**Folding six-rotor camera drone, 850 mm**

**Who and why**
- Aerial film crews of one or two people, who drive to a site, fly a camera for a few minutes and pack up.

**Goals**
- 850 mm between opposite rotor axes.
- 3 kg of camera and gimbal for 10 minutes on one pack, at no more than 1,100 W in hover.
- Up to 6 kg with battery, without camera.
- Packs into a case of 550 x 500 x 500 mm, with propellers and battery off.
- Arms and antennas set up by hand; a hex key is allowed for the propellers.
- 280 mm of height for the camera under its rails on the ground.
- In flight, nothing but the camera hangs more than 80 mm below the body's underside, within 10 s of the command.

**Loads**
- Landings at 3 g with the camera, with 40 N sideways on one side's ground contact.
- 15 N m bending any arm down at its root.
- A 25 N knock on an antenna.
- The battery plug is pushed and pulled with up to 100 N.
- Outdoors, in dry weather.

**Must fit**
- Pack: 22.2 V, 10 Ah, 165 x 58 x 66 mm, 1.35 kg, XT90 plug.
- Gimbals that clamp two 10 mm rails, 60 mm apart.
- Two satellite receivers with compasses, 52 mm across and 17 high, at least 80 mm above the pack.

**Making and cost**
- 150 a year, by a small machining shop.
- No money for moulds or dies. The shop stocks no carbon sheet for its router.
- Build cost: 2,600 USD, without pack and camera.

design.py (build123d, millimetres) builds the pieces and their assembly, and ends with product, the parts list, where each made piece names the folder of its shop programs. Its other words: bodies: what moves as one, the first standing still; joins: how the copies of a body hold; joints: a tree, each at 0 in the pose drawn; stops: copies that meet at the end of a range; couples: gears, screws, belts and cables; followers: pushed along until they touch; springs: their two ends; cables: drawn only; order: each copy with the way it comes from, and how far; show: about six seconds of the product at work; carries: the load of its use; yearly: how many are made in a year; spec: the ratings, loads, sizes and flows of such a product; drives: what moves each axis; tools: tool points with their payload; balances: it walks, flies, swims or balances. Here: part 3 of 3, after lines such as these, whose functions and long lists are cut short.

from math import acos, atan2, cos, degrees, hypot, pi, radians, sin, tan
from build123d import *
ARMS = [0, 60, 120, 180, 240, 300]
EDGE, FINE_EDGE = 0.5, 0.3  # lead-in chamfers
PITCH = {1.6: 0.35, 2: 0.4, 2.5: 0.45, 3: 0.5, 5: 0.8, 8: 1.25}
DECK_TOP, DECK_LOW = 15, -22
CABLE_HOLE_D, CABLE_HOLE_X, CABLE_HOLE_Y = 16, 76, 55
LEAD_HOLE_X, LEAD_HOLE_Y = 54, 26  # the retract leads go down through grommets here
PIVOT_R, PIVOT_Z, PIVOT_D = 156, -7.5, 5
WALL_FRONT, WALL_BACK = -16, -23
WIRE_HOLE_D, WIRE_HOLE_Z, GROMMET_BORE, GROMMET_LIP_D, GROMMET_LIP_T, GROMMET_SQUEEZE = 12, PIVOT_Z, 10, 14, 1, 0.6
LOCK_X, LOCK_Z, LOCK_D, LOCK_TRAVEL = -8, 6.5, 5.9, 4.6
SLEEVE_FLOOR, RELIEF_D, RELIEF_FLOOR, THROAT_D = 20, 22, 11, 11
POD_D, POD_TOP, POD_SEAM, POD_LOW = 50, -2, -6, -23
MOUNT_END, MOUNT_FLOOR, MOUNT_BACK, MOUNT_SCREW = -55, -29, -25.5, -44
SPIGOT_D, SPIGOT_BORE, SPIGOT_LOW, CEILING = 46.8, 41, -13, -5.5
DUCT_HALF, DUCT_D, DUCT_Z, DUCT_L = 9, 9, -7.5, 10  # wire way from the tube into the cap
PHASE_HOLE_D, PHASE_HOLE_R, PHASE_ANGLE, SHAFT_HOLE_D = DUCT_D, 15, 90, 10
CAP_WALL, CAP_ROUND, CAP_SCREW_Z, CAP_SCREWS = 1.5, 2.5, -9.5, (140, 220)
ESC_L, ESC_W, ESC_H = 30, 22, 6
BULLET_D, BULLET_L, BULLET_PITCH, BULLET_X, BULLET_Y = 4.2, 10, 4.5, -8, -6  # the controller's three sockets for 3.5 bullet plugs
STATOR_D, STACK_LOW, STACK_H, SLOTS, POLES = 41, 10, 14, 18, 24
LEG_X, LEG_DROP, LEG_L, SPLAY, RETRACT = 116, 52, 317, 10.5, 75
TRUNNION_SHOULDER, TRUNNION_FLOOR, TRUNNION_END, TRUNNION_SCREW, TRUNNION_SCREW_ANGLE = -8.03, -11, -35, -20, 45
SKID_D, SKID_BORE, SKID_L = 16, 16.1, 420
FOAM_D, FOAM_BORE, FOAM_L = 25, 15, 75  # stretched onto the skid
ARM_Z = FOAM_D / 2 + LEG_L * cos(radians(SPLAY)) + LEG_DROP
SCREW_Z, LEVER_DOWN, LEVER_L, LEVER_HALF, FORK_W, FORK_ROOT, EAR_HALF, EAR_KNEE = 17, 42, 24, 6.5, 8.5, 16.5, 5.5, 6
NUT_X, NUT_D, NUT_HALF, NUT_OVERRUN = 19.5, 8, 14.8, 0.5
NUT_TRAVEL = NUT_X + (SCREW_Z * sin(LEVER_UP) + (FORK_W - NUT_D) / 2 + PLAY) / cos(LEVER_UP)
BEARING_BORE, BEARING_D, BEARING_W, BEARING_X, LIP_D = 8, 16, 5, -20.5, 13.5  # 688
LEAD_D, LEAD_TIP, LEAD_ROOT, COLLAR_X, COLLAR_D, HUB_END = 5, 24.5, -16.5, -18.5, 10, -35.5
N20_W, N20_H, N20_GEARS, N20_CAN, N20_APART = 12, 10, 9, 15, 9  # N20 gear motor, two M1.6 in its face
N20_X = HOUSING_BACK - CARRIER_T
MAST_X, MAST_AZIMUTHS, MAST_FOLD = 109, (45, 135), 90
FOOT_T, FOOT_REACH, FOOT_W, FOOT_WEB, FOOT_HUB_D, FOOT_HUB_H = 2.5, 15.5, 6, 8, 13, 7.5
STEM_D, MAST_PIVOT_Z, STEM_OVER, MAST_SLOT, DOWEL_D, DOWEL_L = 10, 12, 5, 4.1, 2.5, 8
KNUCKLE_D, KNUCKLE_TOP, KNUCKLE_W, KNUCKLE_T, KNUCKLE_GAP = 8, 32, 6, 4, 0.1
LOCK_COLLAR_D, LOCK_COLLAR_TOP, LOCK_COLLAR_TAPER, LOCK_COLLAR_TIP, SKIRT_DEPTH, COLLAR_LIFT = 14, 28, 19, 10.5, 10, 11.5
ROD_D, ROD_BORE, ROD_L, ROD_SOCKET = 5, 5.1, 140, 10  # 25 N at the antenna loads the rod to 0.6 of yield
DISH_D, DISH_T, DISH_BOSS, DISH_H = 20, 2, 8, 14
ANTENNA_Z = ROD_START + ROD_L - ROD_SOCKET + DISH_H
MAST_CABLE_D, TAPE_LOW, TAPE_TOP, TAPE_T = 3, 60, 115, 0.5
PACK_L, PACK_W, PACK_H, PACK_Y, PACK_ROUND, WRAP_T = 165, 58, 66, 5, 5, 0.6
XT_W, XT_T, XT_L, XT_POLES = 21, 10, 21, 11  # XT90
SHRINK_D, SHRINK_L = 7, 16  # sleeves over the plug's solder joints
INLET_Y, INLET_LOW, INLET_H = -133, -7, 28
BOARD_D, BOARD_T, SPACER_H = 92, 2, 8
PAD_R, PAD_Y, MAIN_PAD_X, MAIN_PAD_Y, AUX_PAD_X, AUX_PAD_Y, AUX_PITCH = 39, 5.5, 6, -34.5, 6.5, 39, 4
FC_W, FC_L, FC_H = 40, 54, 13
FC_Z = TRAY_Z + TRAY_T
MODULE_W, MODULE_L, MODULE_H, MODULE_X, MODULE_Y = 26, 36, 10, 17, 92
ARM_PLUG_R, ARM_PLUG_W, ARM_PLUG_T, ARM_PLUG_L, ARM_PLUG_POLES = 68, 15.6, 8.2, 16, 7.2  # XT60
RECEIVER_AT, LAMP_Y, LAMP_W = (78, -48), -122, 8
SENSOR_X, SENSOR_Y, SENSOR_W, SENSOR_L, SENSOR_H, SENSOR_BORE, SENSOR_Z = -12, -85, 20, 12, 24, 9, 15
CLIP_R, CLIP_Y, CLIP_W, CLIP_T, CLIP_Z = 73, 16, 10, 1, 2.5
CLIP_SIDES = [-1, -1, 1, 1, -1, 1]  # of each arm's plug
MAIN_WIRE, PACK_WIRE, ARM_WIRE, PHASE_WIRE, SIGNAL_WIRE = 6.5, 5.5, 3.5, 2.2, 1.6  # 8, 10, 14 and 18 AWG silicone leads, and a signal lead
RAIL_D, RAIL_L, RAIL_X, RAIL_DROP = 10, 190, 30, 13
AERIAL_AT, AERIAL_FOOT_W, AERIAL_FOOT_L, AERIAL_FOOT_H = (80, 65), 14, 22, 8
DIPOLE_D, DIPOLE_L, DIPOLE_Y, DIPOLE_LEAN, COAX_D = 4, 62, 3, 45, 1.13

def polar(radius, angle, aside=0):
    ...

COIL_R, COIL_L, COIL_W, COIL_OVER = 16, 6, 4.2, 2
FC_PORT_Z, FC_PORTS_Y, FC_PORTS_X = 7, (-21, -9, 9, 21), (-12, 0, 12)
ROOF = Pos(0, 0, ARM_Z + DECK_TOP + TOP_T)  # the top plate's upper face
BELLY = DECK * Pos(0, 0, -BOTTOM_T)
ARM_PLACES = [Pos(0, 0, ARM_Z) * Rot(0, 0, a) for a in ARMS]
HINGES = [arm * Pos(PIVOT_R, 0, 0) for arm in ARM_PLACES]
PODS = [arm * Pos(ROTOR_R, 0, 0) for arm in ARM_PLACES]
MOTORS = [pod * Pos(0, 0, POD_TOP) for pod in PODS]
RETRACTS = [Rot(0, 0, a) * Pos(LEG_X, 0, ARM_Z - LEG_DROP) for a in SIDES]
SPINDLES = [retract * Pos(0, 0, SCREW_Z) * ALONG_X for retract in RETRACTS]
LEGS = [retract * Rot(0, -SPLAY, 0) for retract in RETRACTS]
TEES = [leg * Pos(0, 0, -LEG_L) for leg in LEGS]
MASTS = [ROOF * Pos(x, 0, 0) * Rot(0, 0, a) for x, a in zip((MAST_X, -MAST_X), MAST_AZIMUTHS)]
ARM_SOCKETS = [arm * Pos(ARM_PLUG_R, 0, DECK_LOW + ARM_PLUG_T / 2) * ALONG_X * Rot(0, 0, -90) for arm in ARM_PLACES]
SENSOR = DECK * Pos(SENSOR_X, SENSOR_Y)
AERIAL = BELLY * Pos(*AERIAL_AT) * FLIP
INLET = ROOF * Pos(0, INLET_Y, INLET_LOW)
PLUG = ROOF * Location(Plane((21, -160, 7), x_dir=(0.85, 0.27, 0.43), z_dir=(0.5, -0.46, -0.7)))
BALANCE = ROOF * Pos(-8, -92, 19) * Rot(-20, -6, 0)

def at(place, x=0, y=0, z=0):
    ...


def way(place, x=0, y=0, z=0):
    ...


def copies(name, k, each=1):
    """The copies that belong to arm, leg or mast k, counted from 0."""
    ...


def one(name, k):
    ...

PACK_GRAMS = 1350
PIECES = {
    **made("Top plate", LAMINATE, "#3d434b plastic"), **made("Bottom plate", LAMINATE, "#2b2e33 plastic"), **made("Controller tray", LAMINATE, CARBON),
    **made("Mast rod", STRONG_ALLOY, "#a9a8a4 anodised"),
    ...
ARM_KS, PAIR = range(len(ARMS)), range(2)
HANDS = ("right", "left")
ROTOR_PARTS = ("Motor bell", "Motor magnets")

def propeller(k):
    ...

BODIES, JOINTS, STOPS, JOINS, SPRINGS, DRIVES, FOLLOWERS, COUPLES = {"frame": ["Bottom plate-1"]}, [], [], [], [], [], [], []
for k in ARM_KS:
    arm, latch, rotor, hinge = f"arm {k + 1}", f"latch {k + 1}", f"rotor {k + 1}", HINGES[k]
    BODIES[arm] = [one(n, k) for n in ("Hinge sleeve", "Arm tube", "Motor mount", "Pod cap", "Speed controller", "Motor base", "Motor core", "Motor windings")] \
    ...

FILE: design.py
for k, hand in enumerate(HANDS):
    leg, nut_body, spindle, mast, lock, place = f"{hand} leg", f"{hand} nut", f"{hand} screw", f"{hand} mast", f"{hand} collar", RETRACTS[k]
    BODIES[leg] = [one(n, k) for n in ("Trunnion", "Leg tube", "Tee", "Skid tube", "Skid screw")] + copies("Leg screw", k, 2) + copies("Skid sleeve", k, 4)
    BODIES[nut_body] = [one("Lead nut", k)]
    BODIES[spindle] = [one(n, k) for n in ("Lead screw", "Gear motor shaft", "Set screw", "Bearing inner ring", "Screw clip")]
    BODIES[mast] = [one(n, k) for n in ("Mast knuckle", "Mast rod", "Antenna seat", "Antenna", "Cable wrap")]
    BODIES[lock] = [one("Mast collar", k)]
    collar_turn, collar_off = (lift / PITCH[KNUCKLE_D] * 360 for lift in (COLLAR_LIFT, KNUCKLE_TOP - FOOT_HUB_H - SKIRT_DEPTH + 0.5))
    JOINTS += [
        {"name": leg, "type": "hinge", "on": "frame", "moves": leg, "at": at(place), "axis": way(place, 0, -1), "range": [0, RETRACT], "lifted": True,
         "holds_by": [one("Lead nut", k), one("Trunnion", k)]},
        {"name": nut_body, "type": "slide", "on": "frame", "moves": nut_body, "at": at(place, NUT_X, 0, SCREW_Z), "axis": way(place, -1), "range": [0, NUT_TRAVEL], "lifted": True},
        {"name": spindle, "type": "hinge", "on": "frame", "moves": spindle, "at": at(SPINDLES[k], 0, 0, BEARING_X), "axis": way(place, 1)},
        {"name": mast, "type": "hinge", "on": "frame", "moves": mast, "at": at(MASTS[k], 0, 0, MAST_PIVOT_Z), "axis": way(MASTS[k], 0, 1), "range": [0, MAST_FOLD],
         "after": {lock: collar_turn}, "holds_by": [one("Mast collar", k), one("Mast foot", k)]},
        {"name": lock, "type": "screw", "on": mast, "moves": lock, "at": at(MASTS[k], 0, 0, FOOT_HUB_H), "axis": [0, 0, 1], "pitch": PITCH[KNUCKLE_D], "range": [0, collar_off], "comes_out": True}]
    STOPS += [{"joint": leg, "at": end, "between": [one("Trunnion", k), one("Retract housing", k)]} for end in (0, RETRACT)]
    STOPS += [{"joint": nut_body, "at": 0, "between": [one("Lead nut", k), one("Retract housing", k)]}]
    STOPS += [{"joint": mast, "at": end, "between": [one("Mast knuckle", k), one("Mast foot", k)]} for end in (0, MAST_FOLD)]
    STOPS += [{"joint": lock, "at": 0, "between": [one("Mast collar", k), one("Mast foot", k)]}]
    FOLLOWERS += [{"joint": leg, "between": [one("Trunnion", k), one("Lead nut", k)], "pushed": True}]
    COUPLES += [{"follows": spindle, "drive": nut_body, "ratio": 360 / PITCH[LEAD_D], "between": [one("Lead screw", k), one("Lead nut", k)]}]
    JOINS += [[one(a, k), one(b, k), "glue"] for a, b in (("Leg tube", "Trunnion"), ("Leg tube", "Tee"), ("Skid tube", "Tee"), ("Mast rod", "Mast knuckle"),
                                                           ("Mast rod", "Antenna seat"), ("Antenna", "Antenna seat"))]
    JOINS += [[name, one("Skid tube", k), "press"] for name in copies("Skid sleeve", k, 4)]
    JOINS += [[one("Cable wrap", k), one("Mast rod", k), "glue"], [one("Mast dowel", k), one("Mast foot", k), "press"]]
    for bush_name, hanger_name, collar_name in zip(*(copies(name, k, 2) for name in ("Rail bush", "Rail hanger", "Rail collar"))):
        JOINS += [[bush_name, hanger_name, "press"], [bush_name, one("Gimbal rail", k), "press"], [collar_name, one("Gimbal rail", k), "glue"]]
    JOINS += [[one("Grommet", len(ARMS) + k), "Bottom plate-1", "press"]]
    # 0.03 N m steady and 0.08 at the cut-off push 68 and 180 N with the M5 screw (efficiency 0.29); thread, forks, lands and guide slots are greased.
    # The leg's 0.28 N m, on a lever of 17 or more, asks 20 N and 9 N mm, or 27 N mm if it runs dry; 39 turns take 7.5 s. The screw locks itself.
    # Down, a landing at 3 g puts 350 N, and 40 N sideways 660 N, across the nut at 19.5 from the pivot, and none along the screw.
    DRIVES += [{"joint": nut_body, "by": [one("Gear motor", k), one("Gear motor shaft", k)], "rated": 68, "peak": 180, "speed": 4.1}]

# Every screw, knob and set screw in a tapped hole is set with medium thread locker, which is not listed as a join
JOINS += [[f"{name}-1", "Bottom plate-1", "glue"] for name in ("Power module", "Retract controller", "Receiver", "Receiver aerial", "Status lamp", "Current sensor")]
JOINS += [["Flight controller-1", "Controller tray-1", "glue"], ["Battery pad-1", "Top plate-1", "glue"]]
JOINS += [[name, plate, "snap"] for name in copies("Damper", 0, 4) for plate in ("Distribution board-1", "Controller tray-1")]
JOINS += [[one("Strap", k), "Battery wrap-1", "tie"] for k in PAIR]  # drawn tight and shut by hook and loop


# ---- Wiring
RED, DARK, WHITE = "#d8342c rubber", "black rubber", "white plastic"
CENTRE = Pos(0, 0, ARM_Z)
BOARD_TOP, PORT_Z, SOCKET_Z = DECK_LOW + SPACER_H + BOARD_T, DECK_LOW + FC_Z + FC_PORT_Z, DECK_LOW + MODULE_H / 2
PORT_X, PORT_Y, SOCKET_Y = FC_W / 2 + 3, FC_L / 2 + 3, MODULE_L / 2 + 2
ESC_TOP = POD_LOW + CAP_WALL + ESC_H
CABLES = []


def via(body, place, point, direction):
    return [body, at(place, *point), way(place, *direction)]


def cable(d, finish, *through):
    CABLES.append({"d": d, "finish": finish, "through": list(through)})


def inside(point, direction):
    return via("frame", CENTRE, point, direction)


SIGNAL_PORTS = [((PORT_X, -9), (1, 0)), ((12, PORT_Y), (0, 1)), ((-12, PORT_Y), (0, 1)), ((-PORT_X, 9), (-1, 0)), ((-12, -PORT_Y), (0, -1)), ((12, -PORT_Y), (0, -1))]
OUT = (1, 0, 0)


def bow(place, *points):
    """A lead that runs outward at each of these points, and swings from one to the next in two arcs."""
    through = [via("frame", place, points[0], OUT)]
    for start, end in zip(points, points[1:]):
        chord = (Vector(end) - Vector(start)).normalized()
        through += [via("frame", place, (Vector(start) + Vector(end)) / 2, 2 * chord.X * chord - Vector(OUT)), via("frame", place, end, OUT)]
    return through


for k in ARM_KS:
    arm, place, hinge, pod, side = f"arm {k + 1}", ARM_PLACES[k], HINGES[k], PODS[k], CLIP_SIDES[k]
    # Folding takes 8 of each power lead and 12 of the signal lead, which slide in the grommet; their bows before the hinge give 11 and 15
    for finish, s in ((RED, 1), (DARK, -1)):
        pole, y = (-s * ARM_PLUG_POLES / 2, 0, 0), s * (ARM_WIRE / 2 + 0.05)
        cable(ARM_WIRE, finish, via("frame", place, (PAD_R, s * PAD_Y, BOARD_TOP), (1, 0, 0.8)), via("frame", place, (48, s * 6.5, -8.5), OUT), via("frame", ARM_SOCKETS[k], pole, (0, 0, 1)))
        cable(ARM_WIRE, finish, *bow(place, (ARM_PLUG_R + 1.5 * ARM_PLUG_L, s * ARM_PLUG_POLES / 2, DECK_LOW + ARM_PLUG_T / 2), (113, s * 17, -10), (PIVOT_R + WALL_BACK + 2, y, WIRE_HOLE_Z)),
              via(arm, hinge, (0, y, -2.8), OUT), via(arm, hinge, (RELIEF_FLOOR + 2, y, -2), OUT),
              via(arm, pod, (MOUNT_END - 10, y, DUCT_Z - 1.2), OUT), via(arm, pod, (MOUNT_FLOOR + DUCT_L, y, DUCT_Z - 1.2), OUT), via(arm, pod, (-6, y, DUCT_Z - 1.2), OUT),
              via(arm, pod, (8, s * 3.5, ESC_TOP), (1, 0, -1.5)))
    port, heading = SIGNAL_PORTS[k]
    cable(SIGNAL_WIRE, WHITE, inside((*port, PORT_Z), (*heading, 0)), via("frame", place, (53, side * 14, -5), (1, side * 0.3, -1.4)),
          *bow(place, (CLIP_R - CLIP_W / 2, side * CLIP_Y, DECK_LOW + CLIP_Z), (CLIP_R + CLIP_W / 2, side * CLIP_Y, DECK_LOW + CLIP_Z), (100, side * 5, 7), (PIVOT_R + WALL_BACK - 12, 0, -4.6)),
          via("frame", hinge, (WALL_FRONT, 0, -4.3), (1, 0, 0.2)), via(arm, hinge, (0, 0, -0.4), OUT), via(arm, hinge, (RELIEF_FLOOR + 2, 0, 0.4), OUT), via(arm, pod, (MOUNT_END - 10, 0, DUCT_Z + 1.1), OUT),
          via(arm, pod, (0, 0, DUCT_Z + 1.1), OUT), via(arm, pod, (10, 0, ESC_TOP), (0.3, 0, -1)))
    for i in (-1, 0, 1):  # the phases run half round the pod to their bullet plugs: 65 and more of lead let the cap hang well clear of the motor's screws
        r, x, z = PHASE_HOLE_R + i * (PHASE_WIRE + 0.05), BULLET_X - i * BULLET_PITCH, ESC_TOP + BULLET_D / 2 - EDGE
        turn = r + 1 + BULLET_Y + i / 2
        cable(PHASE_WIRE, DARK, via(arm, pod, (0, r, POD_TOP + STACK_LOW - COIL_OVER - 0.3), (0, 0, -1)), via(arm, pod, (0, r, CEILING + EDGE), (0, 0, -1)),
              *[via(arm, pod, (*polar(r + 1.5 + i / 4, a), z + 1), (*polar(1, a - 90), 0)) for a in (45, -20)],
              via(arm, pod, (x + turn, BULLET_Y - turn, z), (-1, 0, 0)), via(arm, pod, (x, BULLET_Y, z), (0, 1, 0)))

for finish, s, x in ((RED, -1, SENSOR_X), (DARK, 1, MAIN_PAD_X)):  # from the inlet to the board, the plus lead through the current sensor
    cable(MAIN_WIRE, finish, via("frame", INLET, (s * XT_POLES / 2, 0, 0), (0, 0, -1)), inside((s * MAIN_PAD_X, INLET_Y + 20, -8.5), (s * 0.2, 1, 0)),
          inside((x, SENSOR_Y, DECK_LOW + SENSOR_Z), (0, 1, 0.15)), inside((s * (MAIN_PAD_X + 1), -56, -3), (0, 1, 0)), inside((s * MAIN_PAD_X, MAIN_PAD_Y, BOARD_TOP), (0, 1, -1.1)))
cable(SIGNAL_WIRE, WHITE, via("frame", SENSOR, (-SENSOR_W / 2 - 3, 0, SENSOR_Z), (-1, 0, 0)), inside((-38, -60, 5), (0, 1, 0.2)), inside((-PORT_X, -21, PORT_Z), (1, 0, 0)))
PACK_FRONT = PACK_Y - PACK_L / 2 + WRAP_T
SLEEVED = [[via("frame", PLUG, (s * XT_POLES / 2, 0, z), (0, 0, 1)) for z in (-SHRINK_L, 0)] for s in (-1, 1)]
cable(PACK_WIRE, RED, via("frame", ROOF, (8, PACK_FRONT, 56), (-0.5, -1, 0)), via("frame", ROOF, (-2, -112, 48), (-0.05, -1, -0.5)), *SLEEVED[0])
cable(PACK_WIRE, DARK, via("frame", ROOF, (-9, PACK_FRONT, 58), (0.3, -1, 0.2)), via("frame", ROOF, (3, -112, 53), (0.25, -1, -0.5)), *SLEEVED[1])
for i in range(-3, 4):  # balance leads
    cable(1.3, DARK, via("frame", ROOF, (-5 + 1.3 * i, PACK_FRONT, 50), (0, -1, -0.5)), via("frame", BALANCE, (2.5 * i, 0, 0), (0, 0, -1)))

for k, s in enumerate((1, -1)):
    mast, beside = f"{HANDS[k]} mast", ROOF * Pos(s * MAST_X, 0, 0) * Rot(0, 0, 90 + s * 30)
    close = (ROD_D + MAST_CABLE_D) / 2
    cable(MAST_CABLE_D, DARK, via(mast, beside, (DISH_D / 2 + 2.5, 0, ANTENNA_Z), (0, 0, -1)), via(mast, beside, (close, 0, TAPE_TOP + 3), (0, 0, -1)), via(mast, beside, (close, 0, TAPE_LOW - 3), (0, 0, -1)),
          via("frame", beside, (32, 0, 13), (1, 0, -0.35)), via("frame", ROOF, (s * CABLE_HOLE_X, CABLE_HOLE_Y, -1), (-s * 0.8, 0.3, -1)),
          inside((s * 52, 36, PORT_Z), (-s, -1, 0)), inside((s * PORT_X, 21, PORT_Z), (-s, 0, 0)))
    for finish, t in ((RED, 1), (DARK, -1)):
        cable(1.6, finish, inside((s * (AUX_PAD_X - t * AUX_PITCH / 2), AUX_PAD_Y, BOARD_TOP), (0, 1, 1.5)), inside((s * (8 - t * 1.5), 52, -9), (0, 1, -0.4)),
              inside((s * (10 - t), MODULE_Y - SOCKET_Y, SOCKET_Z), (0, 1, 0)))
        terminal = LEG_X + N20_X - N20_GEARS - N20_CAN - 3
        cable(1.2, finish, inside((-MODULE_X + s * 3 - 2 + s * t * 0.7, MODULE_Y - SOCKET_Y, SOCKET_Z), (0, -1, 0)), inside((s * 26, 53 + t, -20), (s, -0.7, 0)), inside((s * 43, 44 + t, -20.5), (s, -0.5, 0)),
              inside((s * (LEAD_HOLE_X + t), 35, -14), (0, -1, 0)), inside((s * (LEAD_HOLE_X + t), LEAD_HOLE_Y, DECK_LOW - 4), (0, -0.1, -1)),
              inside((s * (40 + t), 14 + t, SCREW_Z - LEG_DROP - t), (-s * 0.3, -1, 0)), inside((s * terminal, 4 * t, SCREW_Z - LEG_DROP), (s, 0, 0)))

RECEIVER = CENTRE * Pos(*RECEIVER_AT) * Rot(0, 0, 60)
cable(2.5, DARK, inside((MODULE_X, MODULE_Y + SOCKET_Y, SOCKET_Z), (0, 1, 0)), inside((9, 124, -9), (-1, 0, 1)), inside((0, 105, 0), (0, -1, 0.1)), inside((0, PORT_Y, PORT_Z), (0, -1, 0)))
cable(SIGNAL_WIRE, WHITE, inside((-MODULE_X, MODULE_Y + SOCKET_Y, SOCKET_Z), (0, 1, 0)), inside((-22, 121, -9), (-0.5, 0, 1)), inside((-28, 100, 0), (-0.2, -1, 0)),
      inside((-42, 10, 10), (0, -1, 0)), inside((-PORT_X, -9, PORT_Z), (1, 0, 0)))
cable(SIGNAL_WIRE, WHITE, via("frame", RECEIVER, (0, SOCKET_Y, SOCKET_Z), (0, 1, 0)), inside((PORT_X, -21, PORT_Z), (-1, 0, 0)))
for t in (1, -1):  # the aerial's leads cross over the right arm's, and go down through the grommet beside the retract's
    cable(COAX_D, DARK, via("frame", RECEIVER, (6 + t, SOCKET_Y, SOCKET_Z), (0, 1, 0)), inside((57 + t, -24, -9), (0, 0.7, 1)), inside((58 + t, 0, 2), (0, 1, 0)),
          *[inside((LEAD_HOLE_X + 3, LEAD_HOLE_Y - 1 + t, DECK_LOW + z), (0, 0, -1)) for z in (2, -7)], inside((57 - t, 37, -38 + t), (0, 1, 0)),
          via("frame", AERIAL, (-AERIAL_FOOT_W / 2, -t * DIPOLE_Y, AERIAL_FOOT_H / 2), (1, 0, 0)))
cable(SIGNAL_WIRE, WHITE, inside((0, LAMP_Y + LAMP_W / 2, DECK_LOW + LAMP_W / 2), (0, 1, 0)), inside((0, -PORT_Y, PORT_Z), (0, 1, 0)))

# ---- Order of assembly; the leads go through each arm before its cap is shut; the inlet's leads go through its holder and the sensor, and all are soldered to the board before the tray goes on

def put(names, source=None, travel=30, **more):
    return {"put": [names] if isinstance(names, str) else names, **({"from": source, "travel": travel} if source else {}), **more}


def every(name, count):
    return copies(name, 0, count)


ABOVE, BELOW = [0, 0, 1], [0, 0, -1]


def arm_steps(k):
    hinge, pod = HINGES[k], PODS[k]
    outward, inward, left, right = way(hinge, 1), way(hinge, -1), way(hinge, 0, 1), way(hinge, 0, -1)
    knobs, clips, liners = (copies(name, k, 2) for name in ("Release knob", "Pivot clip", "Duct liner"))
    motor = [one(n, k) for n in ("Motor base", "Motor core", "Motor windings", *ROTOR_PARTS)] + copies("Motor bearing", k, 2)
    return [
        put(one("Hinge sleeve", k)), put(one("Arm tube", k), outward, 50),
        {"group": f"mount {k + 1}", "steps": [put(one("Motor mount", k)), put(liners[0], inward, 40), put(liners[1], ABOVE, 15)]},
        put(f"@mount {k + 1}", outward, 35), put(copies("Tube screw", k, 2), ABOVE, 10),
        put(motor, ABOVE, 20), put(copies("Motor screw", k, 4), BELOW, 20),
        {"group": f"cap {k + 1}", "steps": [put(one("Pod cap", k)), put(one("Speed controller", k), ABOVE, 25)]}, put(f"@cap {k + 1}", BELOW, 20),
        *[put(name, way(pod, *polar(1, a)), 10) for name, a in zip(copies("Cap screw", k, 2), CAP_SCREWS)],
        {"group": f"bracket {k + 1}", "steps": [put(one("Hinge bracket", k)), put(one("Latch spring", k), outward, 35), put(one("Lock pin", k), left, 45), put(one("Guide pin", k), outward, 45),
                                                put(knobs[0], left, 10), put(knobs[1], right, 10), put(one("Grommet", k), inward, 25)]},
        put(f"@bracket {k + 1}", inward, 30), put(one("Pivot pin", k), left, 40), put(clips, inward, 8)]


def leg_steps(k):
    place, leg = RETRACTS[k], LEGS[k]
    outward, inward, along, against, up = way(place, 1), way(place, -1), way(place, 0, 1), way(place, 0, -1), way(leg, 0, 0, 1)
    sleeves, screws = copies("Skid sleeve", k, 4), copies("Leg screw", k, 2)
    return [
        put(one("Retract housing", k)), put(one("Lead nut", k), along, 40),
        {"group": f"drive {k + 1}", "steps": [
            put(one("Motor carrier", k)), put([one("Gear motor", k), one("Gear motor shaft", k)], inward, 20), put(copies("Gear motor screw", k, 2), outward, 20),
            {"group": f"screw {k + 1}", "steps": [put(one("Lead screw", k)), put([one("Bearing outer ring", k), one("Bearing inner ring", k)], inward, 20), put(one("Screw clip", k), ABOVE, 10)]},
            put(f"@screw {k + 1}", outward, 15), put(one("Set screw", k), BELOW, 12)]},
        put(f"@drive {k + 1}", inward, 70), put(copies("Carrier screw", k, 2), inward, 12),
        {"group": f"leg {k + 1}", "steps": [
            put(one("Tee", k)), put(one("Skid tube", k), along, SKID_L / 2 + 20), put(one("Skid screw", k), way(leg, -1), 12),
            put(sleeves[0], along, SKID_L / 2), put(sleeves[1], along, FOAM_L + 5), put(sleeves[2], against, SKID_L / 2), put(sleeves[3], against, FOAM_L + 5),
            put(one("Leg tube", k), up, 30), put(screws[1], way(leg, -1), 10), put(one("Trunnion", k), up, 30), put(screws[0], way(leg, *polar(1, TRUNNION_SCREW_ANGLE)), 10)]},
        put(f"@leg {k + 1}", BELOW, 40), put(one("Pivot pin", len(ARMS) + k), along, 40), put(copies("Pivot clip", len(ARMS) + k, 2), inward, 8)]


def rail_steps(k):
    """The collars are bonded first, at their spacing; each hanger, with its bush pressed in, slides up to one."""
    bushes, hangers, collars = (copies(name, k, 2) for name in ("Rail bush", "Rail hanger", "Rail collar"))
    steps = [put(one("Gimbal rail", k))]
    for i, source in enumerate(([0, 1, 0], [0, -1, 0])):
        steps += [put(collars[i], source, 65), {"group": hangers[i].lower(), "steps": [put(hangers[i]), put(bushes[i], [-v for v in source], 15)]}, put(f"@{hangers[i].lower()}", source, 60)]
    return steps


ORDER = [put("Bottom plate-1"), put([one("Grommet", len(ARMS) + k) for k in PAIR], ABOVE, 10)]
for k in ARM_KS:
    ORDER += [{"group": f"arm {k + 1}", "steps": arm_steps(k)}, put(f"@arm {k + 1}", ABOVE, 40), put(copies("Bottom screw", k, 3), BELOW, 12)]
ORDER += [put(every("Post", 6), ABOVE, 20), put(copies("Bottom screw", 3, 6), BELOW, 12), put(every("Board spacer", 4), ABOVE, 10), put(every("Spacer screw", 4), BELOW, 10)]
for k in PAIR:
    ORDER += [{"group": f"gear {k + 1}", "steps": leg_steps(k)}, put(f"@gear {k + 1}", BELOW, 20), put(copies("Retract screw", k, 4), ABOVE, 12),
              {"group": f"rail {k + 1}", "steps": rail_steps(k)}, put(f"@rail {k + 1}", BELOW, 20), put(copies("Hanger screw", k, 4), ABOVE, 12)]
ORDER += [
    *[put([one("Arm socket", k), one("Arm plug", k)], ABOVE, 40) for k in ARM_KS],
    put(every("Cable clip", 6), ABOVE, 40), put("Current sensor-1", ABOVE, 40),
    {"group": "board", "steps": [put("Distribution board-1"), put(every("Damper", 4), ABOVE, 15)]}, put("@board", ABOVE, 40), put(every("Board screw", 4), ABOVE, 12),
    put("Controller tray-1", ABOVE, 30), put([f"{name}-1" for name in ("Flight controller", "Power module", "Retract controller", "Receiver", "Status lamp")], ABOVE, 40),
    put("Receiver aerial-1", BELOW, 20),
    {"group": "lid", "steps": [put("Top plate-1"), put(every("Mast foot", 2), ABOVE, 10), put(every("Foot screw", 8), ABOVE, 12), put(every("Foot nut", 8), BELOW, 8), put("Battery pad-1", ABOVE, 10)]},
    put("@lid", ABOVE, 20), put(every("Top screw", 24), ABOVE, 10),
    {"group": "inlet", "steps": [put("Plug holder-1"), put("Power inlet-1", ABOVE, 12), put(every("Holder nut", 2), BELOW, 8)]}, put("@inlet", [0, -1, 0], 25), put(every("Holder screw", 2), ABOVE, 12)]
for k in PAIR:
    ORDER += [put(one("Mast knuckle", k), ABOVE, 15), put(one("Mast dowel", k), way(MASTS[k], 0, -1), 12), put(one("Mast collar", k), ABOVE, 30), put(one("Mast rod", k), ABOVE, 15),
              put(one("Antenna seat", k), ABOVE, 15), put(one("Antenna", k), ABOVE, 10), put(one("Cable wrap", k), in_place="wound")]
ORDER += [put(["Battery cells-1", "Battery wrap-1"], ABOVE, 20), put(["Battery plug-1", *every("Plug sleeve", 2), "Balance plug-1"], [0, -1, 0], 30), put(every("Strap", 2), in_place="threaded"),
          put([propeller(k) for k in ARM_KS], ABOVE, 15), put(every("Propeller cap", 6), ABOVE, 10), put(every("Propeller screw", 12), ABOVE, 15)]



def spin(turns):
    return {f"rotor {k + 1}": 360 * turns * (1 if k % 2 else -1) for k in ARM_KS}


def legs(travel):
    return {f"{hand} nut": travel for hand in HANDS}


FOLDED = (1, 3, 5)
SHOW = [{"move": spin(1), "seconds": 0.7, "steady": True}, {"move": {**spin(4), **legs(NUT_TRAVEL)}, "seconds": 1.6, "steady": True},
        {"move": spin(5), "seconds": 0.5, "steady": True}, {"move": {**spin(8), **legs(0)}, "seconds": 1.6, "steady": True},
        {"move": {f"latch {n}": LOCK_TRAVEL for n in FOLDED}, "seconds": 0.2}, {"move": {f"fold {n}": 80 for n in FOLDED}, "seconds": 0.9},
        {"move": {f"fold {n}": 0 for n in FOLDED}, "seconds": 0.9}, {"move": {f"latch {n}": 0 for n in FOLDED}, "seconds": 0.2}]

EMPTY_GRAMS, PAYLOAD_KG = 3700, 3

product = {
    "name": "Folding six-rotor camera drone, 850 mm",
    "yearly": 150,
    "pieces": PIECES, "bodies": BODIES, "joins": JOINS, "joints": JOINTS, "stops": STOPS, "followers": FOLLOWERS, "couples": COUPLES, "springs": SPRINGS, "drives": DRIVES,
    "tools": [{"on": "Gimbal rail-1", "at": at(BELLY, 0, 0, -RAIL_DROP), "payload_kg": PAYLOAD_KG}],
    "carries": [{"on": every("Gimbal rail", 2), "newtons": 30}],
    "balances": True,
    # Main rail: 22.2 V from the pack through the XT90 plug, which is the main switch, and 8 AWG leads to the board; 50 A in hover with 3 kg (10 minutes on 85% of the pack).
    #   Each rotor: a 30 A fuse on the board, an XT60 plug and 14 AWG leads to its 40 A controller in the pod, which has a signal lead from the flight controller and feeds three phases.
    # 5 V rail: a 3 A fuse of its own; 3 A from the power module to the flight controller, and from its ports to both antennas, the receiver, the current sensor and the status lamp.
    #   Two coaxial leads run from the receiver to its aerial under the bottom plate.
    # 6 V rail: a 3 A fuse of its own; 3 A from the retract controller's regulator; two leads to each gear motor, cut off at 0.8 A at the stops.
    #   A cut-off before the stroke's 7 s are up is no end of travel: the controller backs off, tries again and warns the pilot.
    # The pack has no protection circuit or main fuse, which would drop the craft: the power module senses its voltage, and the flight controller lands at 21 V.
    # No brakes, encoders, fans or stop button: the pilot disarms by radio, then pulls the plug.
    "cables": CABLES,
    "order": ORDER,
    "show": SHOW,
    "spec": {"grams": EMPTY_GRAMS + PACK_GRAMS, "volts": 22.2, "watts": 1100, "run_hours": 0.17,
             "work": [{"drive": "right nut", "by": "motor", "out": "right leg", "travel": RETRACT, "newtons": 280, "rated": 68}],
             "loads": [{"on": "Motor mount-1", "newtons": 25, "way": ABOVE, "at": at(MOTORS[0])}, {"joint": "fold 2", "newton_metres": 15},
                       {"on": "Tee-1", "newtons": 120, "way": ABOVE, "at": at(TEES[0])}, {"on": "Tee-1", "newtons": 40, "way": [1, 0, 0], "at": at(TEES[0])}]},
}
